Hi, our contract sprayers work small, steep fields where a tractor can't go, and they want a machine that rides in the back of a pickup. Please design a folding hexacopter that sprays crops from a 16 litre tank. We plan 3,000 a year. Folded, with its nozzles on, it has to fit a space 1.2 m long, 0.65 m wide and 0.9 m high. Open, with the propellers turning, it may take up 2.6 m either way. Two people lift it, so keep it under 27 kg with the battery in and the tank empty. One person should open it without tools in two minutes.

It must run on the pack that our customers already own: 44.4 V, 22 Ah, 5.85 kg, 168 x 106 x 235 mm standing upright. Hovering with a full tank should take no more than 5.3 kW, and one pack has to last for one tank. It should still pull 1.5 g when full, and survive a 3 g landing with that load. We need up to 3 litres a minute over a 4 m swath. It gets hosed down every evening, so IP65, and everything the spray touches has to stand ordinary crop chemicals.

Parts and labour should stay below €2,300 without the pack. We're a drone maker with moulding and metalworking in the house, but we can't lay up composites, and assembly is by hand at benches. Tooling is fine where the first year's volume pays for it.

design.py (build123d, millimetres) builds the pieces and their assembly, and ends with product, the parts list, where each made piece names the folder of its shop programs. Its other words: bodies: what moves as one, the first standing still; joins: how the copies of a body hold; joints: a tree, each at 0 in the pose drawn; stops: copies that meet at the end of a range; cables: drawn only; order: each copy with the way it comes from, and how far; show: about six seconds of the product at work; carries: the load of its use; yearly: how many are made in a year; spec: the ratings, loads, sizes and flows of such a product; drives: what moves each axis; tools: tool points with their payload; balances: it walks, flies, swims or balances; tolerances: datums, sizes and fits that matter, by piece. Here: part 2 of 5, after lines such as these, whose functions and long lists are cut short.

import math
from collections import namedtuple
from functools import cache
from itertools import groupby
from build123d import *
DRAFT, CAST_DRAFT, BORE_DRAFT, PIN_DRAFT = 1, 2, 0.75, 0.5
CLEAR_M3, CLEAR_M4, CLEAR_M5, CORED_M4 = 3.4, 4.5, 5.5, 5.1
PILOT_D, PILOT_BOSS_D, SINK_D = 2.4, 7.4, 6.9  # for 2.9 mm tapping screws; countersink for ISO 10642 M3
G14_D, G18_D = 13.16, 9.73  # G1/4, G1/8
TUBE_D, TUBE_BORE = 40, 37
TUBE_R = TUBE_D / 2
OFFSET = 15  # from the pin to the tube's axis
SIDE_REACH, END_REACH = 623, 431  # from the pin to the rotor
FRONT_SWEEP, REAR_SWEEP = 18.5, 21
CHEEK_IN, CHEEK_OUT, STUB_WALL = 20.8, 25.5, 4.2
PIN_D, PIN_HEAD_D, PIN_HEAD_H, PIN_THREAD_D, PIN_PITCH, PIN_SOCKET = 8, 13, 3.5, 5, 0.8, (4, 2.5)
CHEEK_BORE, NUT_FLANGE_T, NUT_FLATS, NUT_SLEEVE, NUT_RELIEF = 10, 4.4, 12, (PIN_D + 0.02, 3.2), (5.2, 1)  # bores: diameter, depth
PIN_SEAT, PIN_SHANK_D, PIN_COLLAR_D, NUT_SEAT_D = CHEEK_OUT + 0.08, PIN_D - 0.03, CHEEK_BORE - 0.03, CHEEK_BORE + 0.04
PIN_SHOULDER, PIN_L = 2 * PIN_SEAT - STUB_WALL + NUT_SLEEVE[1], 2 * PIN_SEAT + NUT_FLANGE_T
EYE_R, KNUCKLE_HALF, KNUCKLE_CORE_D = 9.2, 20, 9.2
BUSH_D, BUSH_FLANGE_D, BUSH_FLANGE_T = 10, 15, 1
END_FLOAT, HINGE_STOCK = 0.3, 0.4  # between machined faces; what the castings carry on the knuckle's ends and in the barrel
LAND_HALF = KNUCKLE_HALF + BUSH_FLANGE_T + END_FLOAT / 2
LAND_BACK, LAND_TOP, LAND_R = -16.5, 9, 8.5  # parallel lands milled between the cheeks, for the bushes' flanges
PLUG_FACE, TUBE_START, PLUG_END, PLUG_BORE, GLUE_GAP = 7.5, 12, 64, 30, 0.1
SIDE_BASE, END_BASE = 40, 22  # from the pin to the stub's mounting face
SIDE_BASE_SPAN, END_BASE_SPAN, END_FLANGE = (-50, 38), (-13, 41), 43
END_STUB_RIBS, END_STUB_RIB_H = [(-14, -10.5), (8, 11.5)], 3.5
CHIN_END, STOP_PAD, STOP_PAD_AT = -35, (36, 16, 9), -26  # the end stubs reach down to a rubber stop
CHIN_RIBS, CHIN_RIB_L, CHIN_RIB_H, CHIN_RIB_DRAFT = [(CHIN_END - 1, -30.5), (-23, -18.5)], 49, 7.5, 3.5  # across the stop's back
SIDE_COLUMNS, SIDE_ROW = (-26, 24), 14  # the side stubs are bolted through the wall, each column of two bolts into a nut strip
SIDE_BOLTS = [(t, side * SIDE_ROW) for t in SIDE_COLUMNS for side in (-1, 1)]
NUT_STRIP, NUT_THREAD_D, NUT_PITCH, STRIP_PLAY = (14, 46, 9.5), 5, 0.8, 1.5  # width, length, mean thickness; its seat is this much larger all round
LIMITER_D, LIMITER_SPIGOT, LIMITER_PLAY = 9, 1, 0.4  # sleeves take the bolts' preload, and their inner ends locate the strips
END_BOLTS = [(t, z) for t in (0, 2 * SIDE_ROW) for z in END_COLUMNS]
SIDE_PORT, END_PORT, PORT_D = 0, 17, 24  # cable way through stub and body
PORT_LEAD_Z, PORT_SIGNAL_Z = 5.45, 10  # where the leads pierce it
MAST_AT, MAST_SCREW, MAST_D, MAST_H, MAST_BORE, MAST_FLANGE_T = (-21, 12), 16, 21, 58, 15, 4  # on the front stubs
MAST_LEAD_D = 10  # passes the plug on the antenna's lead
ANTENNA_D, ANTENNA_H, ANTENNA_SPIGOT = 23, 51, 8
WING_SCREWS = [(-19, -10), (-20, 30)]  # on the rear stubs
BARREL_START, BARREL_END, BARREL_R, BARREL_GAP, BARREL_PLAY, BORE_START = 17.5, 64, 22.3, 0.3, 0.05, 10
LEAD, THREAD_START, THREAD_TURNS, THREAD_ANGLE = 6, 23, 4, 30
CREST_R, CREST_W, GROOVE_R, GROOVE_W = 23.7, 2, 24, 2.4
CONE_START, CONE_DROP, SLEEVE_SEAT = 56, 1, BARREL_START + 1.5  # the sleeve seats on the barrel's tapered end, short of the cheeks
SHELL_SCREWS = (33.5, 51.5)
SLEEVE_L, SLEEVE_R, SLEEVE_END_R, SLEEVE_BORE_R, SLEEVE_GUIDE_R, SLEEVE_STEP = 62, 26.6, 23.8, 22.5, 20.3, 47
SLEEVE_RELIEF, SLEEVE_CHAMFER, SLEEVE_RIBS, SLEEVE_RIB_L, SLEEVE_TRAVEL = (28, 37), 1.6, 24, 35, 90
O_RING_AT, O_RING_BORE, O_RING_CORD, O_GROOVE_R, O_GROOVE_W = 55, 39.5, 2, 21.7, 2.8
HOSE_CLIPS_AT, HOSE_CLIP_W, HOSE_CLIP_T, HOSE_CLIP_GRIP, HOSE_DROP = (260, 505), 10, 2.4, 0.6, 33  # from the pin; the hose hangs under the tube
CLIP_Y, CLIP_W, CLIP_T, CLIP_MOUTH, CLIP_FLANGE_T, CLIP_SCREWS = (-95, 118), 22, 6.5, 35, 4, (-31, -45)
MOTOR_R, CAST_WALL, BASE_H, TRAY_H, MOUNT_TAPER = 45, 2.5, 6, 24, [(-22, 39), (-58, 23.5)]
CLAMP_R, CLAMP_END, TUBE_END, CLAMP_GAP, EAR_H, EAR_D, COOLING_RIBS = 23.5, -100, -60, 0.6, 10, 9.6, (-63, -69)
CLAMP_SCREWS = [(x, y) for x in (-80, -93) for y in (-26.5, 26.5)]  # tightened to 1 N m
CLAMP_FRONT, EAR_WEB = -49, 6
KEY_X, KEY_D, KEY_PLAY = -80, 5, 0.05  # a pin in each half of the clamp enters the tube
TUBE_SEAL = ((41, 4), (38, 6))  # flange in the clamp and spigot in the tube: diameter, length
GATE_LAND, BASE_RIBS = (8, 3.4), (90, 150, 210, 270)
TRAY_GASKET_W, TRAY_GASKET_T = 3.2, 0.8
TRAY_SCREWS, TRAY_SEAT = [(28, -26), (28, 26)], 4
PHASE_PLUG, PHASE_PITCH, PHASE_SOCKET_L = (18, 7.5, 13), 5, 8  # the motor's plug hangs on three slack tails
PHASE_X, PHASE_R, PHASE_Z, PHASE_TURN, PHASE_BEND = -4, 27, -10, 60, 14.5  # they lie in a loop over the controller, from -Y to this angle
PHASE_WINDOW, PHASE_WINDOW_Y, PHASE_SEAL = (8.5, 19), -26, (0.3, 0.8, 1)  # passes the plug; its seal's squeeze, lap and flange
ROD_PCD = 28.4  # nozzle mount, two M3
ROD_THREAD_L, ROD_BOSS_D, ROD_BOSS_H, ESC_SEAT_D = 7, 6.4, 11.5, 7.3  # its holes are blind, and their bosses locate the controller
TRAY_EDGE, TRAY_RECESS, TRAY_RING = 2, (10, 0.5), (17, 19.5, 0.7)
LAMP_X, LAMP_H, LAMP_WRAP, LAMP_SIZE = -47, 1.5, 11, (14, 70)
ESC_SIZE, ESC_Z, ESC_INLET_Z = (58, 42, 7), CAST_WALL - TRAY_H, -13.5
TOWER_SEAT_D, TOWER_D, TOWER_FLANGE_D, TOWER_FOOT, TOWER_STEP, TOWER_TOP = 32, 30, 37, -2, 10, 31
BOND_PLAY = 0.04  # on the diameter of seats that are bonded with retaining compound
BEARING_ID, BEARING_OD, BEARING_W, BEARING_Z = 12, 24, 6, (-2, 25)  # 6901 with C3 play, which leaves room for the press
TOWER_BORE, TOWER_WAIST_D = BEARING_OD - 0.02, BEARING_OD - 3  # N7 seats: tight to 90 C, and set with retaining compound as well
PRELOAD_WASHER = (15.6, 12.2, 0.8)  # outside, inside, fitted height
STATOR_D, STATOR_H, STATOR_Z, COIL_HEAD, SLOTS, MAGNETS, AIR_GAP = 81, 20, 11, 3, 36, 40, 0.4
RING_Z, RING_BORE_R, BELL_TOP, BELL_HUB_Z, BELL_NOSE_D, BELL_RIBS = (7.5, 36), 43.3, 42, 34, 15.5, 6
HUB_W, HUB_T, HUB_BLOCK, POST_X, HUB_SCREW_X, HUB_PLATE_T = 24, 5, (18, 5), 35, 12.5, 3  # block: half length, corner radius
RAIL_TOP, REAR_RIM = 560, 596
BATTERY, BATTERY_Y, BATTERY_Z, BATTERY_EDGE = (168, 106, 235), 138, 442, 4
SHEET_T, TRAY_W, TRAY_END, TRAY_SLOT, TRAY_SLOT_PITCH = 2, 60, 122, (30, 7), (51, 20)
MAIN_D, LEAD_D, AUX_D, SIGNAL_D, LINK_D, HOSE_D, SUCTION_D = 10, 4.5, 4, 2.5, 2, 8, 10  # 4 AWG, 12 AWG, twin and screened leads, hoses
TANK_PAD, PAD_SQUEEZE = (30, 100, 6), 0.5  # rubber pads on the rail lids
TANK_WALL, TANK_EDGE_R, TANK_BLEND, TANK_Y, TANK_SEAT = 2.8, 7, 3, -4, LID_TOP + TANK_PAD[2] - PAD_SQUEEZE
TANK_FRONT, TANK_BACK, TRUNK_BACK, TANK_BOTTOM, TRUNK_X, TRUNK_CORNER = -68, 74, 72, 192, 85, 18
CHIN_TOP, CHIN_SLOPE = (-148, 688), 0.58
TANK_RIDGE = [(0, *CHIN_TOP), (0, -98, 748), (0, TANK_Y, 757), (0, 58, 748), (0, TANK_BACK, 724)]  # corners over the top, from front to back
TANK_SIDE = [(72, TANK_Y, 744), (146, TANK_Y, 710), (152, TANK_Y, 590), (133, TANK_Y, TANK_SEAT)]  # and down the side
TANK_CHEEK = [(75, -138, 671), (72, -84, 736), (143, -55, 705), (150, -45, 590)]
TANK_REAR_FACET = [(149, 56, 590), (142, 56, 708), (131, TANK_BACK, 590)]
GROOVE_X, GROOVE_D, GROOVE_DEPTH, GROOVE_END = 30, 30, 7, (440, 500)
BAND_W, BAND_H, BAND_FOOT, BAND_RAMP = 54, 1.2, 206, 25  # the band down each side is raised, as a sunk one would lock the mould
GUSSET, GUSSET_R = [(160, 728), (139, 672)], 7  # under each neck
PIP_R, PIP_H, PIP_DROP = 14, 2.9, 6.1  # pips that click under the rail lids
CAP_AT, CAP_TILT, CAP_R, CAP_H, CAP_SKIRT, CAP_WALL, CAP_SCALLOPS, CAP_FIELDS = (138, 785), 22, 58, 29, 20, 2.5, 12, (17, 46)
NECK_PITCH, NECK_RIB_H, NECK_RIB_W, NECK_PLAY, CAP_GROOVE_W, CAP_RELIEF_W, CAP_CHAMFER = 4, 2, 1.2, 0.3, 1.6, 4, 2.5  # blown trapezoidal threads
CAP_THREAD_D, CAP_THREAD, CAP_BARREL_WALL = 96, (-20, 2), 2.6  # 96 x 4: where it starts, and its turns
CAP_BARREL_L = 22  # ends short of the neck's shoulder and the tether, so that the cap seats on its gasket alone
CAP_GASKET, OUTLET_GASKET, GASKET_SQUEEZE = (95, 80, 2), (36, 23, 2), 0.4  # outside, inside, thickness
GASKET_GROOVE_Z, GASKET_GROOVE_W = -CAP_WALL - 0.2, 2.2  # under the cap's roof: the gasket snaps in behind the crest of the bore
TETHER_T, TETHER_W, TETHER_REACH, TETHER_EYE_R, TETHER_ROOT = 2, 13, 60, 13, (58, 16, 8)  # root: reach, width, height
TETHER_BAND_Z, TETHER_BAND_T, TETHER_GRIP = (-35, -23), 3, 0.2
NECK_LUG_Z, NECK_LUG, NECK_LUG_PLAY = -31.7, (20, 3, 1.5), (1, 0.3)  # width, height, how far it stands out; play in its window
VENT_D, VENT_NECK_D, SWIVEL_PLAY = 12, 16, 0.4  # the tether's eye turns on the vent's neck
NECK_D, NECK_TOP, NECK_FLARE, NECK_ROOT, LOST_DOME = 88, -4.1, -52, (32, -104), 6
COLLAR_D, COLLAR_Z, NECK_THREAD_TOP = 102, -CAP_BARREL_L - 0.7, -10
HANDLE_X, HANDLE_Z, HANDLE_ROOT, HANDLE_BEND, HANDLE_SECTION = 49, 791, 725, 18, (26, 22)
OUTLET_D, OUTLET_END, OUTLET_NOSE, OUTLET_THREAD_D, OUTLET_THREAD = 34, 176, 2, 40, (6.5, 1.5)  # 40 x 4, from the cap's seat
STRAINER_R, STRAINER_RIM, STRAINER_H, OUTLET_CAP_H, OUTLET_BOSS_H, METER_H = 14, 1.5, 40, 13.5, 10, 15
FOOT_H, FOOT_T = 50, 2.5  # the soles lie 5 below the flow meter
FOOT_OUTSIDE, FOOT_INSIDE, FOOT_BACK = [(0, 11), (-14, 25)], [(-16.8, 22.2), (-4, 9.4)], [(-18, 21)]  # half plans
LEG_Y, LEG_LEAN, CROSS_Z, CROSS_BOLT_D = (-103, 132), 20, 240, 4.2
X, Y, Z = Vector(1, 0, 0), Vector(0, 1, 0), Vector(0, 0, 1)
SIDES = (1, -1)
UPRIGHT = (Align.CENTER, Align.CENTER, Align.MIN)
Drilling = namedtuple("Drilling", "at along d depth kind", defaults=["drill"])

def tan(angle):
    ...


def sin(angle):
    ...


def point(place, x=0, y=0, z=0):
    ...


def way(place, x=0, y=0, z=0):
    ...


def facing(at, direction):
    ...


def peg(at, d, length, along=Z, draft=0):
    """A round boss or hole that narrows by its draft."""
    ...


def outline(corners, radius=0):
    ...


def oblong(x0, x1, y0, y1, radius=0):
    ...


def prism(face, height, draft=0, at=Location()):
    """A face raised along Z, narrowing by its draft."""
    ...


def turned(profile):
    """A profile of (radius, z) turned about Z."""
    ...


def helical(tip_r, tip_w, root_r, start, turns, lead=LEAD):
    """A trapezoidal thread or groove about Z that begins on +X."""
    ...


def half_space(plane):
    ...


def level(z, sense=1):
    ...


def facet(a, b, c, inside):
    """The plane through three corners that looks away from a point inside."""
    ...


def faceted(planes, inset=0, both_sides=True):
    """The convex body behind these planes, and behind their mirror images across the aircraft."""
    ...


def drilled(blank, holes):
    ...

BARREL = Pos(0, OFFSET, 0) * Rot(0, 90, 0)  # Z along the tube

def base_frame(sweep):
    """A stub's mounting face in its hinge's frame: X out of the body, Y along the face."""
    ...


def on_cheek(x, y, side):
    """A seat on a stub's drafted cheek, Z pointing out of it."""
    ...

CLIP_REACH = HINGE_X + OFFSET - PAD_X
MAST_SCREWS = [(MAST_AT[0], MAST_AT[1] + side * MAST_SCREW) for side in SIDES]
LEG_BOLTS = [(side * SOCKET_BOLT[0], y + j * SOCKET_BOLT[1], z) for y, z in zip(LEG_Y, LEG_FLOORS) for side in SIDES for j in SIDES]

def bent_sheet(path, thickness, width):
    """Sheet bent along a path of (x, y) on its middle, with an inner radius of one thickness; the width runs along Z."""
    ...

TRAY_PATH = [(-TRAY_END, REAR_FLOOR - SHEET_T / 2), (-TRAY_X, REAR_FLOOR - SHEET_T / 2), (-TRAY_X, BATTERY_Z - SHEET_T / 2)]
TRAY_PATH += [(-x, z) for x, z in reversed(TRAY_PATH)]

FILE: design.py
def make_battery_tray():
    with BuildPart() as tray:
        add(Plane.XZ * bent_sheet(TRAY_PATH, SHEET_T, TRAY_W))
        with BuildSketch(level(BATTERY_Z - SHEET_T)):
            with GridLocations(*TRAY_SLOT_PITCH, 3, 3):
                SlotOverall(*TRAY_SLOT)
        extrude(amount=SHEET_T, mode=Mode.SUBTRACT)
        add([peg((x, y - LEG_Y[1], z), CLEAR_M5, SHEET_T, -Z) for x, y, z in LEG_BOLTS[4:]], mode=Mode.SUBTRACT)
    return tray.part


# ---------------------------------------------------------------- tank
CAPS = [Pos(side * CAP_AT[0], TANK_Y, CAP_AT[1]) * Rot(0, 0, 90 - side * 90) * Rot(0, CAP_TILT, 0) for side in SIDES]
OUTLET = Pos(0, TANK_Y, OUTLET_END - OUTLET_GASKET[2] + GASKET_SQUEEZE)


def tank_floor(end):
    return Plane((0, TANK_Y, TANK_BOTTOM), x_dir=X, z_dir=(0, end * tan(DRAFT), -1))


@cache
def tank_vessel():
    """The faceted head on its trunk; the mould parts across the necks, at TANK_Y."""
    def rounded(planes):
        return offset(faceted(planes, TANK_EDGE_R), TANK_EDGE_R, kind=Kind.ARC, mode=Mode.PRIVATE)

    def face(*corners):
        return facet(*corners, (0, TANK_Y, 650))

    (peak, brow, crown, nape, back), (eave, shoulder, waist, seat), (cheek, temple, jowl, hip) = TANK_RIDGE, TANK_SIDE, TANK_CHEEK
    head = [face(peak, (50, *CHIN_TOP), (0, CHIN_TOP[0] + 100 * CHIN_SLOPE, CHIN_TOP[1] - 100)), face(peak, brow, cheek), face(brow, temple, crown),
            face(crown, nape, eave),
            face(cheek, temple, jowl), face(cheek, jowl, hip), face(nape, (50, *nape[1:]), back), face(*TANK_REAR_FACET),
            Plane((0, TANK_BACK, 0), z_dir=Y)]
    trunk = [level(600), Plane((0, TANK_FRONT, 0), z_dir=-Y), Plane((0, TRUNK_BACK, 0), z_dir=Y)]
    for end, y in ((-1, TANK_FRONT), (1, TRUNK_BACK)):
        def drawn(corner, dx, dz):
            return (corner[0] - dx, TANK_Y + end * 60, corner[2] - dz)
        head += [face(eave, shoulder, drawn(shoulder, 2, 2)), face(shoulder, waist, drawn(waist, 2.5, 0)), face(waist, seat, drawn(seat, 2, 0)),
                 face(seat, (0, *seat[1:]), drawn(seat, 0, -60 * tan(DRAFT)))]
        trunk += [tank_floor(end), Plane((TRUNK_X, TANK_Y, 0), z_dir=(1, end * tan(DRAFT), 0)),
                  Plane((TRUNK_X - TRUNK_CORNER, y, 0), z_dir=(1, end, 0))]
    with BuildPart() as vessel:
        add(rounded(head))
        add(rounded(trunk))
        fillet(vessel.edges(Select.NEW), TANK_BLEND)
    return vessel.part


def trunk_bands(inset):
    x, ends = TRUNK_X + BAND_H, ((-1, BAND_FOOT), (1, GROOVE_END[1]))
    planes = [Plane(at, z_dir=out) for end, z in ends for at, out in (
        ((x, TANK_Y, 0), (1, end * tan(DRAFT), 0)), ((x, TANK_Y + end * BAND_W / 2, 0), (1, end * tan(BAND_RAMP), 0)),
        ((x, 0, z), (1, 0, end * tan(BAND_RAMP))), ((0, TANK_Y + end * (BAND_W / 2 + 8), 0), (0, end, 0)), ((0, 0, z + end * 8), (0, 0, end)))]
    return faceted(planes, inset)


def neck_gusset(side, inset):
    top, foot = [Vector(side * x, TANK_Y, z) for x, z in GUSSET]
    tip = (GUSSET_R - inset) / sin(45)
    with BuildSketch() as rib:
        add(outline([(tip, 0), (-14, tip + 14), (-14, -tip - 14)]))
        fillet(rib.vertices().sort_by(Axis.X)[-1], GUSSET_R - inset)
    return prism(rib.face(), (top - foot).length, at=Plane(foot, x_dir=(Y * side).cross(top - foot), z_dir=top - foot).location)


def neck_lugs():
    """Two lugs on a neck's collar, in line with the mould's pull: ramped above, where the tether's band comes on, and square below."""
    (width, high, proud), r, z = NECK_LUG, COLLAR_D / 2, NECK_LUG_Z
    bead = turned([(r - 1, z), (r + proud, z + 0.1), (r + proud, z + high / 4), (r, z + high), (r - 1, z + high)])
    return [bead & prism(oblong(-width / 2, width / 2, z - 2, z + high + 2), 2 * high + proud, 3, Rot(0, 0, turn) * Plane.XZ.offset(r - high).location)
            for turn in (0, 180)]


@cache
def tank_form(inset):
    """The vessel with outlet, necks, handle and grooves, or with an inset of one wall the room in it. Threads and lugs are blown with it."""
    r, root, wide, nose, outlet = [d / 2 - inset for d in (NECK_D, CAP_THREAD_D - 2 * NECK_RIB_H, COLLAR_D, OUTLET_D,
                                                            OUTLET_THREAD_D - 2 * NECK_RIB_H)]
    top, slip = NECK_TOP + LOST_DOME - inset, inset * tan(22.5)
    start, collar, lead_in = NECK_THREAD_TOP - slip, COLLAR_Z - slip, OUTLET_END + OUTLET_NOSE + slip
    neck = turned([(0, top), (r, top), (r, start + root - r), (root, start), (root, collar), (wide, collar + root - wide),
                   (wide, NECK_FLARE + inset / 6), (NECK_ROOT[0] - inset, NECK_ROOT[1] + inset), (0, NECK_ROOT[1] + inset)])
    spout = turned([(0, OUTLET_END + inset), (nose, OUTLET_END + inset), (nose, lead_in), (outlet, lead_in + outlet - nose),
                    (outlet, TANK_BOTTOM + 10), (0, TANK_BOTTOM + 10)])
    with BuildPart() as form:
        add(offset(tank_vessel(), -inset, mode=Mode.PRIVATE) if inset else tank_vessel())
        add(Pos(0, TANK_Y, 0) * spout)
        fillet(form.edges(Select.NEW), TANK_BLEND + inset)
        add([cap * Rot(0, 0, 180) * neck for cap in CAPS])
        fillet(form.edges(Select.NEW), TANK_BLEND + 1 + inset)
        with BuildLine(Plane.XZ.offset(-TANK_Y)) as grip:
            FilletPolyline((-HANDLE_X, HANDLE_ROOT), (-HANDLE_X, HANDLE_Z), (HANDLE_X, HANDLE_Z), (HANDLE_X, HANDLE_ROOT), radius=HANDLE_BEND)
        with BuildSketch(Plane(grip.line @ 0, x_dir=Y, z_dir=grip.line % 0)):
            Ellipse(HANDLE_SECTION[0] / 2 - inset, HANDLE_SECTION[1] / 2 - inset)
        sweep(path=grip.line)
        fillet(form.edges(Select.NEW), TANK_BLEND - 1 + inset)
        add(trunk_bands(inset))
        for side in SIDES:
            add(neck_gusset(side, inset))
        with Locations(*[(side * (TRUNK_X + PIP_H - PIP_R), TANK_Y, RAIL_TOP - PIP_DROP) for side in SIDES]):
            Sphere(PIP_R - inset, rotation=(90, 0, 0))
        groove = turned([(0, 140), (GROOVE_D / 2 + inset, 140), (GROOVE_D / 2 + inset, GROOVE_END[0]), (0, GROOVE_END[1] + 4 * inset)])
        add([Pos(x, y, 0) * groove for x in (-GROOVE_X, GROOVE_X)
             for y in (TANK_FRONT + GROOVE_DEPTH - GROOVE_D / 2, TRUNK_BACK - GROOVE_DEPTH + GROOVE_D / 2)], mode=Mode.SUBTRACT)
        if not inset:
            for place, d, (first, turns) in [*[(cap, CAP_THREAD_D, CAP_THREAD) for cap in CAPS], (OUTLET, OUTLET_THREAD_D, OUTLET_THREAD)]:
                add(place * helical(d / 2, NECK_RIB_W, d / 2 - NECK_RIB_H - 0.4, first, turns, NECK_PITCH))
            add([cap * lug for cap in CAPS for lug in neck_lugs()])
    return form.part


@cache
def make_tank():
    with BuildPart() as tank:
        add(tank_form(0))
        add(tank_form(TANK_WALL), mode=Mode.SUBTRACT)
        add([cap * peg((0, 0, NECK_TOP), NECK_D + 2, LOST_DOME + 1) for cap in CAPS], mode=Mode.SUBTRACT)
        add(peg((0, TANK_Y, OUTLET_END), OUTLET_D - 2 * TANK_WALL, 5), mode=Mode.SUBTRACT)
    return tank.part


def cushion(size, radius):
    with BuildPart() as pad:
        with BuildSketch():
            RectangleRounded(*size[:2], radius)
        extrude(amount=size[2])
    return pad.part


def make_tank_pad():
    return cushion(TANK_PAD, 5)


def foot_place(side, end):
    y = (TANK_FRONT if end < 0 else TRUNK_BACK) - end * (TANK_EDGE_R + TRUNK_CORNER / 2 - 2)
    at = (side * (TRUNK_X - TANK_EDGE_R - TRUNK_CORNER / 2 + 2), y, TANK_BOTTOM + abs(y - TANK_Y) * tan(DRAFT))
    normal = tank_floor(end).z_dir
    return Plane(at, x_dir=Vector(side, end, 0) - normal * normal.dot(Vector(side, end, 0)), z_dir=normal).location


TANK_FEET = [foot_place(side, end) for end in (-1, 1) for side in SIDES]


def make_tank_foot():
    """A corner fence, welded under the trunk; X points out of the corner and Z down."""
    with BuildPart() as foot:
        for half, height in ((FOOT_OUTSIDE + FOOT_BACK, FOOT_T), (FOOT_OUTSIDE + FOOT_INSIDE, FOOT_H)):
            with BuildSketch():
                add(outline(half + [(x, -y) for x, y in reversed(half)]))
            extrude(amount=height, taper=DRAFT)
    return foot.part


def cap_bore(d):
    return d / 2 - NECK_RIB_H + 1.5 * NECK_PLAY


def relief_d(d):
    return d + 2 * NECK_PLAY + 0.2


def cap_groove(thread, sense):
    """Where a cap's groove starts on +X, and the middle of its relief. sense: +1 if the cap goes on downward. Its gasket keeps one flank in touch."""
    first, turns = thread
    slack = (CAP_GROOVE_W - NECK_RIB_W) / 2 + NECK_PLAY * tan(THREAD_ANGLE / 2)
    return first + sense * slack, first + (NECK_PITCH * turns + 3 if sense > 0 else -3)


def threaded_cap(blank, d, thread, sense):
    (first, relief), r = cap_groove(thread, sense), d / 2 + NECK_PLAY
    groove = helical(r, CAP_GROOVE_W, cap_bore(d) - 0.5, first, 1, NECK_PITCH)
    beyond = half_space(level(relief, sense))
    with BuildPart() as cap:
        add(blank)
        add(peg((0, 0, relief - CAP_RELIEF_W / 2), relief_d(d), CAP_RELIEF_W), mode=Mode.SUBTRACT)
        for k in range(-1, 3):
            add(Pos(0, 0, k * NECK_PITCH) * groove - beyond, mode=Mode.SUBTRACT)
    return cap.part

@cache
def filler_cap_blank():
    """Z = 0 is its top; the skirt hangs free round the threaded barrel."""
    barrel, bore = CAP_THREAD_D / 2 + CAP_BARREL_WALL, cap_bore(CAP_THREAD_D)
    with BuildPart() as cap:
        add(turned([(0, 0), (CAP_R - 3, 0), (CAP_R - 0.7, -2.5), (CAP_R, -CAP_SKIRT), (CAP_R - CAP_WALL - 0.2, -CAP_SKIRT),
                    (CAP_R - CAP_WALL - 0.9, -CAP_WALL), (barrel + 0.5, -CAP_WALL),
                    (barrel, -CAP_BARREL_L), (bore + NECK_RIB_H, -CAP_BARREL_L), (bore + 0.15, NECK_RIB_H - CAP_BARREL_L),
                    (bore - 0.15, -CAP_WALL), (0, -CAP_WALL)]))
        with PolarLocations(CAP_R + 14.4, CAP_SCALLOPS, 180 / CAP_SCALLOPS):
            with Locations((0, 0, -CAP_SKIRT)):
                Cone(15.1, 16.3, CAP_SKIRT, align=UPRIGHT, mode=Mode.SUBTRACT)  # finger scallops
        with BuildSketch() as fields:
            Circle(CAP_FIELDS[1])
            Circle(CAP_FIELDS[0], mode=Mode.SUBTRACT)
            with PolarLocations(30, 3):
                Rectangle(60, TETHER_W + 2, mode=Mode.SUBTRACT)
            fillet(fields.vertices(), 4)
        extrude(amount=-0.8, mode=Mode.SUBTRACT)
        Hole(VENT_D / 2)
    return cap.part


def make_filler_cap():
    d, run_out = relief_d(CAP_THREAD_D), cap_groove(CAP_THREAD, 1)[1] - CAP_RELIEF_W / 2
    with BuildPart() as cap:
        add(threaded_cap(filler_cap_blank(), CAP_THREAD_D, CAP_THREAD, 1))
        add(peg((0, 0, run_out), d, CAP_CHAMFER, -Z, 45), mode=Mode.SUBTRACT)  # leaves no feather edge where the thread ends
        add(peg((0, 0, GASKET_GROOVE_Z), d, GASKET_GROOVE_W, -Z), mode=Mode.SUBTRACT)
    return cap.part


def make_cap_gasket():
    return ring(*CAP_GASKET)


def make_outlet_gasket():
    return ring(*OUTLET_GASKET)


def tether_bore():
    foot, top = TETHER_BAND_Z
    return peg((0, 0, top), COLLAR_D - 2 * TETHER_GRIP, top - foot, -Z, -PIN_DRAFT)


def make_tether():
    """A band whose two windows snap over the neck's lugs, and a strap that loops up to an eye, in which the cap turns."""
    (foot, top), (reach, width, high), (lug_w, lug_h, _), (beside, above) = TETHER_BAND_Z, TETHER_ROOT, NECK_LUG, NECK_LUG_PLAY
    with BuildPart() as tether:
        with BuildSketch(level(foot)):
            Circle(COLLAR_D / 2 - TETHER_GRIP + TETHER_BAND_T)
        extrude(amount=top - foot)
        with BuildSketch(Plane.XZ):
            add(oblong(COLLAR_D / 2 - 2, reach, foot, foot + high, 1.5))
        extrude(amount=width / 2, both=True)
        with BuildSketch(level(-CAP_H - TETHER_T)):
            Rectangle(TETHER_REACH, TETHER_W, align=(Align.MIN, Align.CENTER))
        with BuildSketch():
            Circle(TETHER_EYE_R)
            Rectangle(TETHER_REACH, TETHER_W, align=(Align.MIN, Align.CENTER))
            Circle((VENT_NECK_D + SWIVEL_PLAY) / 2, mode=Mode.SUBTRACT)
        extrude(amount=TETHER_T)
        with BuildSketch(Plane.XZ):
            with Locations((TETHER_REACH, -CAP_H / 2)):
                Circle(CAP_H / 2 + TETHER_T)
                Circle(CAP_H / 2, mode=Mode.SUBTRACT)
                Rectangle(40, 40, align=(Align.MAX, Align.CENTER), mode=Mode.SUBTRACT)
        extrude(amount=TETHER_W / 2, both=True)
        add(tether_bore(), mode=Mode.SUBTRACT)
        with BuildSketch(Plane.XZ):
            with Locations((0, NECK_LUG_Z + lug_h / 2)):
                RectangleRounded(lug_w + 2 * beside, lug_h + 2 * above, 0.8)
        extrude(amount=COLLAR_D, both=True, mode=Mode.SUBTRACT)
    return tether.part


def make_vent():
    """Snap-in breather valve; its shoulder seats on the cap, and leaves the tether's eye free under its head."""
    neck, under = VENT_NECK_D / 2, TETHER_T + SWIVEL_PLAY
    with BuildPart() as vent:
        add(turned([(1.5, 6), (9, 6), (11, 4.5), (11, under), (neck, under), (neck, 0), (5.95, 0), (5.95, -CAP_WALL), (6.5, -CAP_WALL), (5.4, -7),
                    (4.4, -7), (4.4, 3.5), (1.5, 3.5)]))
    return vent.part


OUTLET_CAP_HOLES = [Drilling((0, 0, -OUTLET_BOSS_H), Z, G14_D, OUTLET_BOSS_H, "tap")]


def outlet_cap_blank():
    """Z = 0 is the seat on which the neck presses the gasket; the strainer's rim lies flush in a recess inside it."""
    r, bore = OUTLET_THREAD_D / 2, cap_bore(OUTLET_THREAD_D)
    floor = -STRAINER_RIM - 2
    with BuildPart() as cap:
        add(turned([(5, -STRAINER_RIM), (STRAINER_R, -STRAINER_RIM), (STRAINER_R + 0.03, 0), (bore - 0.12, 0),
                    (bore + 0.12, OUTLET_CAP_H - NECK_RIB_H), (bore + NECK_RIB_H, OUTLET_CAP_H), (r + 2.8, OUTLET_CAP_H), (r + 2.5, floor),
                    (9.3, floor), (9.1, -OUTLET_BOSS_H), (5.2, -OUTLET_BOSS_H)]))
        with PolarLocations(r + 2.4, 10):
            with Locations((0, 0, floor)):
                Cone(1.1, 1.4, OUTLET_CAP_H - floor, align=UPRIGHT)
    return cap.part


def make_outlet_cap():
    return drilled(threaded_cap(outlet_cap_blank(), OUTLET_THREAD_D, OUTLET_THREAD, -1), OUTLET_CAP_HOLES)


def make_strainer():
    with BuildPart() as strainer:
        add(turned([(10, 0), (STRAINER_R - 0.15, 0), (STRAINER_R - 0.15, STRAINER_RIM), (11, STRAINER_RIM), (9, STRAINER_H), (0, STRAINER_H),
                    (0, STRAINER_H - 1), (8, STRAINER_H - 1), (10, STRAINER_RIM)]))
        with PolarLocations(0, 3):
            with Locations((0, 0, STRAINER_H / 2)):
                Box(30, 4, 28, mode=Mode.SUBTRACT)  # windows, covered with mesh
    return strainer.part


# ---------------------------------------------------------------- arm hinges
def cone_r(x):
    """The radius of the barrel's tapered end, this far from the pin."""
    return BARREL_R - CONE_DROP * (x - CONE_START) / (BARREL_END - CONE_START)


@cache
def half_barrel(side, stock=0):
    """Half of the threaded barrel, about Z: the stub's on +Y, the arm's on -Y."""
    rib, root = helical(CREST_R, CREST_W, BARREL_R - 0.4, THREAD_START, 0.5), BARREL_START - 3 * (side > 0)
    bore = TUBE_R + BARREL_PLAY - stock
    with BuildPart() as barrel:
        add(turned([(bore, root), (BARREL_R, root), (BARREL_R, CONE_START), (cone_r(BARREL_END), BARREL_END),
                    (bore, BARREL_END)]).rotate(Axis.Z, -side * 90))
        add([Pos(0, 0, LEAD * (k + (side < 0) / 2)) * Rot(0, 0, 90 - side * 90) * rib for k in range(THREAD_TURNS)])
        split(bisect_by=Plane((0, side * BARREL_GAP, 0), z_dir=(0, side, 0)))
    return barrel.part


def between_cheeks(half):
    """What lies within the drafted faces that stand this far from the middle at the pin."""
    return prism(outline([(y, side * (half - y * tan(BORE_DRAFT))) for y, side in ((-70, -1), (70, -1), (70, 1), (-70, 1))]), 200,
                 at=Plane.YZ.offset(-100).location)


def stub_plan(sweep):
    """The cheek's outline: from the mounting face round the pin to the barrel, and back over the top."""
    t0, t1 = SIDE_BASE_SPAN if sweep else END_BASE_SPAN
    low, high = [point(base_frame(sweep), 0, t) for t in (t0, t1)]
    toe = point(base_frame(sweep), STUB_WALL, t0)
    foot = [(low.X, low.Y - GATE_LAND[1]), (toe.X, low.Y - GATE_LAND[1]), (4, -15)] if sweep else [(low.X, low.Y), (4, t0)]
    over = [(BARREL_START - 0.5, 41), (8, 44), (high.X, high.Y), (low.X, low.Y)] if sweep else [(BARREL_START - 0.5, 41), (high.X, high.Y)]
    return [*foot, (14, -6), (BARREL_START, OFFSET)], over


def stub_room(sweep):
    """The room between the cheeks, open on the side to which the arm folds."""
    low, high = [point(base_frame(sweep), STUB_WALL, t) for t in ((-70, SIDE_BASE_SPAN[1] - 5) if sweep else (CHIN_END - 1, END_BASE_SPAN[1] - 4))]
    room = [(low.X, low.Y), (40, low.Y), (40, OFFSET), (BARREL_START - 4.2, OFFSET), (BARREL_START - 4.6, 37.5),
            (high.X + (0 if sweep else (high.Y - low.Y) * tan(BORE_DRAFT)), high.Y)]
    return prism(outline(room), 100, at=Pos(0, 0, -50)) & between_cheeks(CHEEK_IN)


def stub_chin():
    """The end stub's base and cheeks, carried on down behind the hanging arm."""
    t0 = END_BASE_SPAN[0]
    half = CHEEK_OUT - t0 * tan(BORE_DRAFT)
    side_view = outline([(-END_BASE, t0), (-2, t0), (STUB_WALL + 3 - END_BASE, CHIN_END), (-END_BASE, CHIN_END)])
    return prism(side_view, 100, at=Pos(0, 0, -50)) & prism(oblong(-50, 50, -half, half), 40, BORE_DRAFT, Pos(0, t0, 0) * Rot(90, 0, 0))


@cache
def chin_ribs():
    """They carry the stop pad's blow across to the cheeks; the lower one is flush with the chin's end."""
    back = Plane((-END_BASE, 0, 0), x_dir=Z, z_dir=-X).location
    with BuildPart() as ribs:
        add([prism(oblong(-CHIN_RIB_L / 2, CHIN_RIB_L / 2, *span), CHIN_RIB_H, CHIN_RIB_DRAFT, back) for span in CHIN_RIBS])
        split(bisect_by=Plane((0, CHIN_END, 0), z_dir=Y))
    return ribs.part


def stub_blank(sweep):
    under, over = stub_plan(sweep)
    middle = Pos(0, 0, -50)
    plan = prism(outline(under + over), 100, at=middle)
    with BuildPart() as stub:
        add(plan)
        add(between_cheeks(CHEEK_OUT), mode=Mode.INTERSECT)
        if not sweep:
            add([stub_chin(), chin_ribs()])
        add(stub_room(sweep), mode=Mode.SUBTRACT)
        if not sweep:
            t0, t1 = END_BASE_SPAN
            ears = prism(outline([(-END_BASE, t0), (STUB_WALL - END_BASE + 0.3, t0), (STUB_WALL - END_BASE - 0.5, t1), (-END_BASE, t1)]), 100,
                         at=middle) & between_cheeks(END_FLANGE)
            add(ears - between_cheeks(CHEEK_IN + 1))
            upward = Plane((0, t0, 0), x_dir=X, z_dir=Y).location
            for side in SIDES:
                for span in END_STUB_RIBS:
                    add(prism(oblong(*span, side * (CHEEK_OUT - 2), side * (CHEEK_OUT + END_STUB_RIB_H)), t1 - t0 - 1, BORE_DRAFT, upward) & plan)
        add(BARREL * half_barrel(1, HINGE_STOCK))
        add(peg((BORE_START, OFFSET, 0), TUBE_D + 2 * (BARREL_PLAY - HINGE_STOCK), 10, X), mode=Mode.SUBTRACT)
    return stub.part


def stub_holes(sweep):
    base = base_frame(sweep)
    seats = MAST_SCREWS if sweep == FRONT_SWEEP else WING_SCREWS if sweep else []
    holes = [Drilling((0, 0, CHEEK_OUT + 0.5), -Z, CHEEK_BORE, 2 * CHEEK_OUT + 1, "ream")]
    holes += [Drilling(point(base, 0, t, z), way(base, 1), CLEAR_M5, STUB_WALL + 1) for t, z in (SIDE_BOLTS if sweep else END_BOLTS)]
    holes += [Drilling(point(base, 0, SIDE_PORT if sweep else END_PORT), way(base, 1), PORT_D, STUB_WALL + 1.5)]
    holes += [Drilling(point(on_cheek(*at, side)), way(on_cheek(*at, side), z=-1), d, 5, kind) for side in SIDES
              for at, d, kind in [(seat, 3, "tap") for seat in seats] + [(MAST_AT, MAST_LEAD_D, "drill")] * (sweep == FRONT_SWEEP)]
    return holes


def machined_stub(sweep):
    """The casting with its barrel bored for the tube and its lands milled for the knuckle."""
    with BuildPart() as stub:
        add(stub_blank(sweep))
        add(peg((BORE_START, OFFSET, 0), TUBE_D + 2 * BARREL_PLAY, BARREL_END, X), mode=Mode.SUBTRACT)
        add(prism(oblong(LAND_BACK, 40, -LAND_HALF, LAND_HALF, LAND_R), 60, at=Plane.XZ.offset(-LAND_TOP).location), mode=Mode.SUBTRACT)
    return drilled(stub.part, stub_holes(sweep))


def make_front_stub():
    return machined_stub(FRONT_SWEEP)


def make_rear_stub():
    return machined_stub(REAR_SWEEP)


def make_end_stub():
    return machined_stub(0)


STRIP_HOLES, STRIP_MARK, STRIP_MARK_D = [(-SIDE_ROW, 0), (SIDE_ROW, 0)], (5, 0), 3


def make_nut_strip():
    """Backs the body's wall behind two bolts of a stub. Its face, on Z = 0, slopes with the seat's draft; a dimple marks the end that goes up."""
    width, length, thick = NUT_STRIP
    with BuildPart() as strip:
        with Locations((0, 0, -thick)):
            Box(length, width, thick + LIMITER_SPIGOT, align=UPRIGHT)
        with Locations(*[(*at, LIMITER_SPIGOT) for at in STRIP_HOLES]):
            CounterBoreHole(NUT_THREAD_D / 2, (LIMITER_D + LIMITER_PLAY) / 2, 2 * LIMITER_SPIGOT)
        split(bisect_by=Plane.XY.rotated((0, -PIN_DRAFT, 0)), keep=Keep.BOTTOM)
        add(Pos(*STRIP_MARK) * turned([(0, -STRIP_MARK_D / 2), (STRIP_MARK_D, STRIP_MARK_D / 2), (0, STRIP_MARK_D / 2)]), mode=Mode.SUBTRACT)
    return strip.part


STOP_SEAT = Pos(STUB_WALL - END_BASE, CHIN_END - 1, 0) * Rot(0, 0, -BORE_DRAFT) * Pos(0, STOP_PAD_AT - CHIN_END + 1, 0) * Rot(0, 90, 0)


def make_stop_pad():
    """Catches an end arm that is let go."""
    return cushion(STOP_PAD, 3)


PLUG_HOLES = [Drilling((0, 0, KNUCKLE_HALF), -Z, BUSH_D, 2 * KNUCKLE_HALF, "ream"),
              *[Drilling((x, OFFSET - TUBE_BORE / 2, 0), Y, 3, 8, "tap") for x in SHELL_SCREWS]]


def knuckle_cores():
    return [peg((0, 0, side * KNUCKLE_HALF), KNUCKLE_CORE_D, KNUCKLE_HALF, Z * -side, DRAFT) for side in SIDES]


@cache
def plug_blank():
    """Spigot, shoulder and a knuckle 40 mm long, which carries the twist between the two bushes; cast parted across the pin."""
    edge = EYE_R - KNUCKLE_HALF * tan(DRAFT)
    with BuildPart() as plug:
        with BuildSketch(Plane.YZ.offset(PLUG_FACE)):
            with Locations((OFFSET, 0)):
                Circle(TUBE_R)
            add(outline([(OFFSET, -KNUCKLE_HALF), (OFFSET, KNUCKLE_HALF), (-edge, KNUCKLE_HALF), (-EYE_R, 0), (-edge, -KNUCKLE_HALF)]))
        extrude(amount=TUBE_START - PLUG_FACE)
        for side in SIDES:
            split(bisect_by=Plane((TUBE_START, 0, 0), z_dir=(1, 0, side * tan(DRAFT))), keep=Keep.BOTTOM)
            split(bisect_by=Plane((PLUG_FACE, 0, 0), z_dir=(-1, 0, side * tan(DRAFT))), keep=Keep.BOTTOM)
        add(BARREL * turned([(0, TUBE_START - 1), (TUBE_BORE / 2 - GLUE_GAP, TUBE_START - 1), (TUBE_BORE / 2 - GLUE_GAP, PLUG_END - 0.8),
                             (TUBE_BORE / 2 - 0.9, PLUG_END), (0, PLUG_END)]))
        with BuildSketch(mode=Mode.PRIVATE) as eye:
            Circle(EYE_R)
            add(oblong(0, PLUG_FACE + 3, -EYE_R, EYE_R))
        knuckle = prism(eye.face(), KNUCKLE_HALF, DRAFT)
        add([knuckle, knuckle.mirror(Plane.XY)])
        bore = peg((PLUG_END, OFFSET, 0), PLUG_BORE + 0.6, PLUG_END - PLUG_FACE, -X, BORE_DRAFT)
        rib = prism(oblong(-10, OFFSET - PLUG_BORE / 2 + 1.9, -4.5, 4.5), PLUG_END - PLUG_FACE, BORE_DRAFT,
                    Plane.YZ.offset(PLUG_FACE).location * Pos(0.7, 0, 0))  # takes the shell's screws
        wall = prism(oblong(PLUG_FACE - 1, PLUG_FACE + 1.5, -EYE_R, EYE_R), 2 * TUBE_D, at=Pos(0, 0, -TUBE_D))
        add([bore - rib - wall, *knuckle_cores()], mode=Mode.SUBTRACT)
    return plug.part


def plug_casting():
    """A pad on each end of the knuckle is milled away, and leaves the seat for a bush's flange."""
    with BuildPart() as plug:
        add(plug_blank())
        add([facing((0, 0, side * KNUCKLE_HALF), Z * side) * ring(BUSH_FLANGE_D + 1, KNUCKLE_CORE_D, HINGE_STOCK) for side in SIDES])
    return plug.part


def make_pivot_plug():
    return drilled(plug_blank(), PLUG_HOLES)


def make_thread_shell():
    """The arm's half of the barrel."""
    with BuildPart() as shell:
        add(half_barrel(-1))
        for z in SHELL_SCREWS:
            add(facing((0, -BARREL_R, z), Y) * turned([(0, -2), (SINK_D / 2 + 0.05, -2), (SINK_D / 2, 0.05), (CLEAR_M3 / 2, SINK_D / 2 - 1.58),
                (CLEAR_M3 / 2, 4), (0, 4)]), mode=Mode.SUBTRACT)
    return shell.part


SLEEVE_CONE = [(cone_r(SLEEVE_SEAT + z), z) for z in (SLEEVE_STEP, SLEEVE_RELIEF[1])]


def sleeve_body(inside):
    with BuildPart() as sleeve:
        add(turned([(SLEEVE_R, 0), (SLEEVE_R - 0.5, 38), (25, SLEEVE_STEP), (SLEEVE_END_R, SLEEVE_L), *inside]))
        with PolarLocations(SLEEVE_R - 0.4, SLEEVE_RIBS):
            Cone(1.1, 0.7, SLEEVE_RIB_L, align=UPRIGHT)
    return sleeve.part


def sleeve_blank():
    return sleeve_body([(SLEEVE_GUIDE_R - 0.5, SLEEVE_L), (SLEEVE_GUIDE_R - 0.3, SLEEVE_STEP + 0.5),
                        *[(r - 0.4, z - 0.5) for r, z in SLEEVE_CONE], (SLEEVE_BORE_R - 0.15, 0)])


def make_lock_sleeve():
    """Screws over both halves of the barrel, and its cone wedges them onto the tube; trapezoidal thread, 6 mm lead."""
    seal = [(r, O_RING_AT + side * O_GROOVE_W / 2) for r, side in ((SLEEVE_GUIDE_R, 1), (O_GROOVE_R, 1), (O_GROOVE_R, -1), (SLEEVE_GUIDE_R, -1))]
    wide = SLEEVE_BORE_R + SLEEVE_CHAMFER  # both ends of the thread are chamfered to its full depth
    threaded = [(wide, SLEEVE_RELIEF[1]), (wide, SLEEVE_RELIEF[0]), (SLEEVE_BORE_R, SLEEVE_RELIEF[0] - SLEEVE_CHAMFER),
                (SLEEVE_BORE_R, SLEEVE_CHAMFER), (wide, 0)]
    groove = helical(GROOVE_R, GROOVE_W, SLEEVE_BORE_R - 0.3, THREAD_START - SLEEVE_SEAT, 1)
    with BuildPart() as sleeve:
        add(sleeve_body([(SLEEVE_GUIDE_R, SLEEVE_L), *seal, (SLEEVE_GUIDE_R, SLEEVE_STEP), *SLEEVE_CONE, *threaded]))
        for k in range(-2, 5):
            add(Pos(0, 0, k * LEAD) * groove, mode=Mode.SUBTRACT)
    return sleeve.part


def make_pivot_bolt():
    """Shoulder bolt, M5; Z = 0 is under its head. Its collar bears in the near cheek, and its shank in the nut inside the far one."""
    r, collar, thread, root, (flats, deep) = PIN_SHANK_D / 2, PIN_COLLAR_D / 2, PIN_THREAD_D / 2, (PIN_THREAD_D - 0.65 * PIN_PITCH) / 2, PIN_SOCKET
    with BuildPart() as bolt:
        add(turned([(0, PIN_HEAD_H), (PIN_HEAD_D / 2 - 0.5, PIN_HEAD_H), (PIN_HEAD_D / 2, PIN_HEAD_H - 0.5), (PIN_HEAD_D / 2, 0), (collar, 0),
                    (collar, 0.3 - STUB_WALL), (collar - 0.3, -STUB_WALL), (r, -STUB_WALL), (r, 0.3 - PIN_SHOULDER), (r - 0.3, -PIN_SHOULDER),
                    (root, -PIN_SHOULDER), (root, -PIN_SHOULDER - PIN_PITCH), (thread, -PIN_SHOULDER - PIN_PITCH), (thread, 0.5 - PIN_L),
                    (thread - 0.5, -PIN_L), (0, -PIN_L)]))
        with BuildSketch(level(PIN_HEAD_H)):
            RegularPolygon(flats / 2, 6, major_radius=False)
        extrude(amount=-deep, mode=Mode.SUBTRACT)
    return bolt.part


def make_pivot_nut():
    """A light press in the far cheek. The bolt's shank enters its bore and is tightened against the floor, so the M5 thread takes no shear."""
    r = NUT_SEAT_D / 2
    with BuildPart() as nut:
        with BuildSketch():
            RegularPolygon(NUT_FLATS / 2, 6, major_radius=False)
        extrude(amount=NUT_FLANGE_T)
        add(turned([(0, 0), (r, 0), (r, 0.3 - STUB_WALL), (r - 0.3, -STUB_WALL), (0, -STUB_WALL)]))
        Hole(PIN_THREAD_D / 2)
        add([peg((0, 0, -STUB_WALL), *NUT_SLEEVE), peg((0, 0, NUT_SLEEVE[1] - STUB_WALL), *NUT_RELIEF)], mode=Mode.SUBTRACT)
    return nut.part


def make_bush():
    with BuildPart() as bush:
        add(turned([(PIN_D / 2 + 0.02, BUSH_FLANGE_T), (BUSH_FLANGE_D / 2, BUSH_FLANGE_T), (BUSH_FLANGE_D / 2, 0), (BUSH_D / 2, 0),
                    (BUSH_D / 2, -3.7), (BUSH_D / 2 - 0.3, -4.5), (PIN_D / 2 + 0.02, -4.5)]))
    return bush.part


def arm_tube(reach, upright):
    """Drilled in one jig for the shell's screws and for the pins that keep the motor upright."""
    with BuildPart() as tube:
        with BuildSketch(level(TUBE_START)):
            Circle(TUBE_R)
            Circle(TUBE_BORE / 2, mode=Mode.SUBTRACT)
        extrude(amount=reach + TUBE_END - TUBE_START)
        add([peg((0, -10, z), 3.2, 15, -Y) for z in SHELL_SCREWS], mode=Mode.SUBTRACT)
        add(peg(Z * (reach + KEY_X) - upright * TUBE_D, KEY_D, 2 * TUBE_D, upright), mode=Mode.SUBTRACT)
    return tube.part


def make_long_tube():
    return arm_tube(SIDE_REACH, X)


def make_short_tube():
    return arm_tube(END_REACH, Y)


CLIP_HOLES = [Drilling((-CLIP_REACH, z, 0), X, 3.8, CLIP_FLANGE_T + 0.5) for z in CLIP_SCREWS]


@cache
def clip_blank():
    """Jaws round Z, open toward +X, on two struts."""
    back, mouth = -CLIP_REACH, CLIP_MOUTH / 2
    with BuildPart() as clip:
        with BuildSketch():
            Circle(TUBE_R + CLIP_T)
            add(oblong(back, back + CLIP_FLANGE_T, CLIP_SCREWS[1] - 6, -12))
            add(outline([(back, -12), (back, -16), (-20, 4), (-20, 8.5)]))
            add(outline([(back, -21), (back, -25), (-14, -19), (-14, -15)]))
            Circle(TUBE_R, mode=Mode.SUBTRACT)
            throat = math.sqrt(TUBE_R ** 2 - mouth ** 2)
            add(outline([(0, -mouth), (throat + 1, -mouth), (throat + 11, -mouth - 5), (30, -mouth - 5), (30, mouth + 5), (throat + 11, mouth + 5),
                         (throat + 1, mouth), (0, mouth)]), mode=Mode.SUBTRACT)
        extrude(amount=CLIP_W / 2, both=True)
    return clip.part


def make_arm_clip():
    return drilled(clip_blank(), CLIP_HOLES)


def make_hose_clip():
    """A band that is pushed along a front tube, about Z; the hose snaps into its eye on -Y."""
    with BuildPart() as clip:
        with BuildSketch():
            Circle(TUBE_R + HOSE_CLIP_T)
            RectangleRounded(TUBE_D + 4 * HOSE_CLIP_T, 2 * HOSE_CLIP_T, 1)  # finger tabs
            add(oblong(-HOSE_CLIP_T, HOSE_CLIP_T, -HOSE_DROP, 0))
            Circle(TUBE_R - HOSE_CLIP_GRIP, mode=Mode.SUBTRACT)
            with Locations((0, -HOSE_DROP)):
                Circle(HOSE_D / 2 + HOSE_CLIP_T)
                Circle(HOSE_D / 2, mode=Mode.SUBTRACT)
                Rectangle(0.7 * HOSE_D, HOSE_D, align=(Align.CENTER, Align.MAX), mode=Mode.SUBTRACT)
        extrude(amount=HOSE_CLIP_W / 2, both=True)
    return clip.part


def make_mast_bush():
    """Slit, and closed round the mast's lead once its plug has passed the stub's cheek."""
    r, bore = MAST_LEAD_D / 2 + 0.1, SIGNAL_D / 2
    with BuildPart() as bush:
        add(turned([(bore, 1), (r + 1.5, 1), (r + 1.5, 0), (r, 0), (r, -5), (r - 0.4, -5.5), (bore, -5.5)]))
    return bush.part


def make_mast():
    with BuildPart() as mast:
        add(prism(oblong(-MAST_D / 2, MAST_D / 2, -MAST_SCREW - 5, MAST_SCREW + 5, 8), MAST_FLANGE_T, DRAFT))
        add(peg((0, 0, 0), MAST_D, MAST_H, draft=PIN_DRAFT))
        add(peg((0, 0, 0), MAST_BORE + 1, MAST_H, draft=PIN_DRAFT), mode=Mode.SUBTRACT)
        add([peg((0, side * MAST_SCREW, 0), CLEAR_M3, MAST_FLANGE_T) for side in SIDES], mode=Mode.SUBTRACT)
    return mast.part


def make_antenna():
    spigot, r = MAST_BORE / 2 - GLUE_GAP, ANTENNA_D / 2
    with BuildPart() as antenna:
        add(turned([(0, -ANTENNA_SPIGOT), (spigot, -ANTENNA_SPIGOT), (spigot, 0), (r + 1.5, 0), (r + 1.5, 3), (r, 6), (r, ANTENNA_H - 2),
                    (r - 1.5, ANTENNA_H), (0, ANTENNA_H)]))
    return antenna.part


# ---------------------------------------------------------------- drives
def mount_plan(inset):
    """The round housing and its taper toward the clamp."""
    with BuildSketch() as plan:
        Circle(MOTOR_R)
        add(outline([*MOUNT_TAPER, *[(x, -y) for x, y in reversed(MOUNT_TAPER)]]))
        if inset:
            offset(amount=-inset)
    return plan.face()


def mount_half(height, edge=0):
    """Housing, half clamp and ears, raised from the split along Z."""
    end = Plane((CLAMP_END, 0, 0), z_dir=(-1, 0, tan(CAST_DRAFT)))
    front = Plane((CLAMP_FRONT + 3, 0, 0), z_dir=(1, 0, tan(CAST_DRAFT)))
    (x0, y), (x1, _) = CLAMP_SCREWS[1], CLAMP_SCREWS[3]
    with BuildPart() as half:
        add(prism(mount_plan(0), height, CAST_DRAFT))
        if edge:
            chamfer(half.faces().sort_by(Axis.Z)[-1].edges(), edge)
        add(peg((CLAMP_END, 0, 0), 2 * CLAMP_R, 60, X) - half_space(end) - half_space(front))
        split(bisect_by=Plane.XY)
        add(prism(oblong(MOTOR_R - 2, MOTOR_R, -GATE_LAND[0] / 2, GATE_LAND[0] / 2), GATE_LAND[1]))  # land for the gate
        add(prism(oblong(x1 - 5, x0 + 5, -y - 5, y + 5, 4.9), 3.5, CAST_DRAFT))
        add([peg((*at, 0), EAR_D, EAR_H, draft=CAST_DRAFT) for at in CLAMP_SCREWS])
        add([prism(oblong(x - EAR_WEB / 2, x + EAR_WEB / 2, -y, y), EAR_H, CAST_DRAFT) for x in (x0, x1)])
        add([prism(oblong(x - 1.4, x + 1.4, -y, y), 12, CAST_DRAFT) & peg((x - 5, 0, 0), 2 * CLAMP_R + 3, 10, X) for x in COOLING_RIBS])
    return half.part


def tube_key():
    return peg((KEY_X, 0, TUBE_R + 0.5), KEY_D - KEY_PLAY, TUBE_R + 0.5 - TUBE_BORE / 2, -Z, CAST_DRAFT)


PHASE_RADII = [PHASE_R + k * PHASE_PITCH for k in (-1, 0, 1)]


def phase_plan(grow):
    """The window through which the winding's tails come down."""
    x, w, d = PHASE_X - PHASE_BEND, PHASE_WINDOW[0] / 2 + grow, PHASE_WINDOW[1] / 2 + grow
    return oblong(x - w, x + w, PHASE_WINDOW_Y - d, PHASE_WINDOW_Y + d, 1.2 + grow)


BASE_HOLES = [Drilling((*at, 0), Z, 3, BASE_H, "tap") for at in TRAY_SCREWS]


@cache
def base_blank():
    with BuildPart() as base:
        add(mount_half(BASE_H))
        with BuildPart(mode=Mode.SUBTRACT):
            add(prism(mount_plan(CAST_WALL), BASE_H - CAST_WALL, CAST_DRAFT))
            add(peg((0, 0, 0), TOWER_FLANGE_D + 2, BASE_H, draft=-CAST_DRAFT), mode=Mode.SUBTRACT)
            add([peg((*at, 0), 9, BASE_H, draft=-CAST_DRAFT) for at in TRAY_SCREWS], mode=Mode.SUBTRACT)
            add([Rot(0, 0, turn) * prism(oblong(15, 60, -1, 1), BASE_H, -CAST_DRAFT) for turn in BASE_RIBS], mode=Mode.SUBTRACT)
        add(peg((CLAMP_END, 0, 0), TUBE_D, CLAMP_FRONT - CLAMP_END + 1, X) - half_space(Plane((CLAMP_FRONT + 0.7, 0, 0), z_dir=(1, 0, tan(CAST_DRAFT)))),
            mode=Mode.SUBTRACT)
        add(tube_key())
        add(peg((0, 0, 0), TOWER_SEAT_D - 1, BASE_H, draft=CAST_DRAFT), mode=Mode.SUBTRACT)
        add([peg((*at, 0), CORED_M4, EAR_H, draft=CAST_DRAFT) for at in CLAMP_SCREWS], mode=Mode.SUBTRACT)
        add(prism(phase_plan(0), CAST_WALL, CAST_DRAFT, Pos(0, 0, BASE_H - CAST_WALL)), mode=Mode.SUBTRACT)
    return base.part


def make_motor_base():
    return drilled(base_blank(), [Drilling((0, 0, 0), Z, TOWER_SEAT_D, BASE_H, "bore"), *BASE_HOLES])

TRAY_HOLES = [Drilling((*at, EAR_H), -Z, 4, EAR_H, "tap")
              for at in CLAMP_SCREWS] + [Drilling((side * ROD_PCD / 2, 0, TRAY_H), -Z, 3, ROD_THREAD_L, "blind tap") for side in SIDES]


def tray_openings():
    """Screw wells, the nozzle mount's recess and ring, and the lamp's wire hole, cored from outside."""
    wells = [Pos(*at, 0) * turned([(0, 0), (1.7, 0), (1.8, TRAY_SEAT), (3.1, TRAY_SEAT), (3.7, TRAY_H), (0, TRAY_H)]) for at in TRAY_SCREWS]
    inner, outer, deep = TRAY_RING
    groove = turned([(inner, TRAY_H), (inner + deep, TRAY_H - deep), (outer - deep, TRAY_H - deep), (outer, TRAY_H)])
    return [*wells, groove, peg((0, 0, TRAY_H), *TRAY_RECESS, -Z, CAST_DRAFT), peg((LAMP_X, 0, TRAY_H), 4.4, CAST_WALL, -Z, CAST_DRAFT)]


@cache
def tray_blank():
    """Holds the controller and closes the clamp; Z points away from the motor."""
    with BuildPart() as tray:
        add(mount_half(TRAY_H, TRAY_EDGE))
        with BuildPart(mode=Mode.SUBTRACT):
            add(prism(mount_plan(CAST_WALL), TRAY_H - CAST_WALL, CAST_DRAFT))
            add([peg((*at, 0), 10.6, TRAY_H, draft=-CAST_DRAFT) for at in TRAY_SCREWS], mode=Mode.SUBTRACT)
            add([peg((side * ROD_PCD / 2, 0, TRAY_H - ROD_BOSS_H), ROD_BOSS_D, ROD_BOSS_H, draft=-CAST_DRAFT) for side in SIDES], mode=Mode.SUBTRACT)
        add(peg((CLAMP_END, 0, 0), TUBE_D, CLAMP_FRONT - CLAMP_END, X), mode=Mode.SUBTRACT)
        add(tube_key())
        add(half_space(level(CLAMP_GAP, -1)), mode=Mode.SUBTRACT)  # the gap lets the clamp squeeze
        add(tray_openings(), mode=Mode.SUBTRACT)
    return tray.part


def make_controller_tray():
    return drilled(tray_blank(), TRAY_HOLES)


def make_tray_gasket():
    with BuildPart() as seal:
        with BuildSketch():
            add(mount_plan(0))
            add(mount_plan(TRAY_GASKET_W), mode=Mode.SUBTRACT)
            add(oblong(CLAMP_END, CLAMP_FRONT, -TUBE_R, TUBE_R), mode=Mode.SUBTRACT)  # its ends press into the tube's seal
            with Locations(*TRAY_SCREWS):
                Circle(5)
                Circle(CLEAR_M3 / 2, mode=Mode.SUBTRACT)
        extrude(amount=TRAY_GASKET_T)
    return seal.part


def make_tube_seal():
    """A slit gel bung round the arm's leads, in a motor's frame: it shuts the tube's bore and the clamp round it."""
    flange, spigot = TUBE_SEAL
    with BuildPart() as bung:
        add([peg((TUBE_END, 0, 0), *flange, X), peg((TUBE_END, 0, 0), *spigot, -X)])
        add([peg((TUBE_END - spigot[1], side * PORT_LEAD_Z, ESC_INLET_Z), LEAD_D if side else SIGNAL_D, flange[1] + spigot[1], X) for side in (-1, 0, 1)],
            mode=Mode.SUBTRACT)
    return bung.part


def make_phase_seal():
    """A slit gel plug, closed round the winding's tails once their plug has passed the base; the stator keeps it in."""
    squeeze, lap, flange = PHASE_SEAL
    floor = BASE_H - CAST_WALL
    with BuildPart() as seal:
        add([prism(phase_plan(squeeze), CAST_WALL, at=Pos(0, 0, floor)), prism(phase_plan(lap), flange, at=Pos(0, 0, BASE_H))])
        add([peg((PHASE_X - PHASE_BEND, -r, floor), LEAD_D, CAST_WALL + flange) for r in PHASE_RADII], mode=Mode.SUBTRACT)
    return seal.part


def make_tower():
    """A bearing goes in from each end against the waist, which so holds the rotor both ways."""
    seat, bore, waist, (low, high) = (TOWER_SEAT_D - BOND_PLAY) / 2, TOWER_BORE / 2, TOWER_WAIST_D / 2, (BEARING_Z[0] + BEARING_W, BEARING_Z[1])
    with BuildPart() as tower:
        add(turned([(bore + 0.4, TOWER_FOOT), (TOWER_FLANGE_D / 2, TOWER_FOOT), (TOWER_FLANGE_D / 2, 0), (seat, 0), (seat, TOWER_STEP - 0.5),
                    (seat - 0.5, TOWER_STEP), (TOWER_D / 2, TOWER_STEP), (TOWER_D / 2, TOWER_TOP - 0.5), (TOWER_D / 2 - 0.5, TOWER_TOP),
                    (bore + 0.4, TOWER_TOP), (bore, TOWER_TOP - 0.4), (bore, high), (waist, high), (waist, low), (bore, low), (bore, TOWER_FOOT + 0.4)]))
    return tower.part


def ring(outer, inner, height):
    with BuildPart() as part:
        with BuildSketch():
            Circle(outer / 2)
            Circle(inner / 2, mode=Mode.SUBTRACT)
        extrude(amount=height)
    return part.part


def make_preload_washer():
    return ring(*PRELOAD_WASHER)


def make_bearing_inner():
    return ring(15.8, BEARING_ID, BEARING_W)


def make_bearing_outer():
    return ring(BEARING_OD, 16.2, BEARING_W)


def make_stator():
    with BuildPart() as stator:
        add(Pos(0, 0, TOWER_STEP) * ring(36, TOWER_D + BOND_PLAY, STATOR_H + 1))
        with BuildSketch(level(STATOR_Z)):
            Circle(28)
            with PolarLocations(STATOR_D / 2 - 7, SLOTS):
                Rectangle(13.8, 2.4)
            Circle(17, mode=Mode.SUBTRACT)
            with PolarLocations(22, 6, 90):
                Circle(3.2, mode=Mode.SUBTRACT)
        extrude(amount=STATOR_H)
        with Locations((0, 0, STATOR_Z + STATOR_H / 2)):
            with PolarLocations(34, SLOTS):
                Box(9.5, 4.6, STATOR_H + 2 * COIL_HEAD)  # coils
    return stator.part


def make_magnet_ring():
    with BuildPart() as rotor:
        add(Pos(0, 0, RING_Z[0]) * ring(2 * MOTOR_R, 2 * RING_BORE_R, RING_Z[1] - RING_Z[0]))
        with Locations((0, 0, STATOR_Z + STATOR_H / 2)):
            with PolarLocations(STATOR_D / 2 + AIR_GAP + 1.3, MAGNETS):
                Box(2.6, 5.2, STATOR_H)  # magnets
    return rotor.part


BELL_HOLES = [Drilling((side * HUB_SCREW_X, 0, BELL_HUB_Z), Z, 4, BELL_TOP - BELL_HUB_Z, "tap") for side in SIDES]
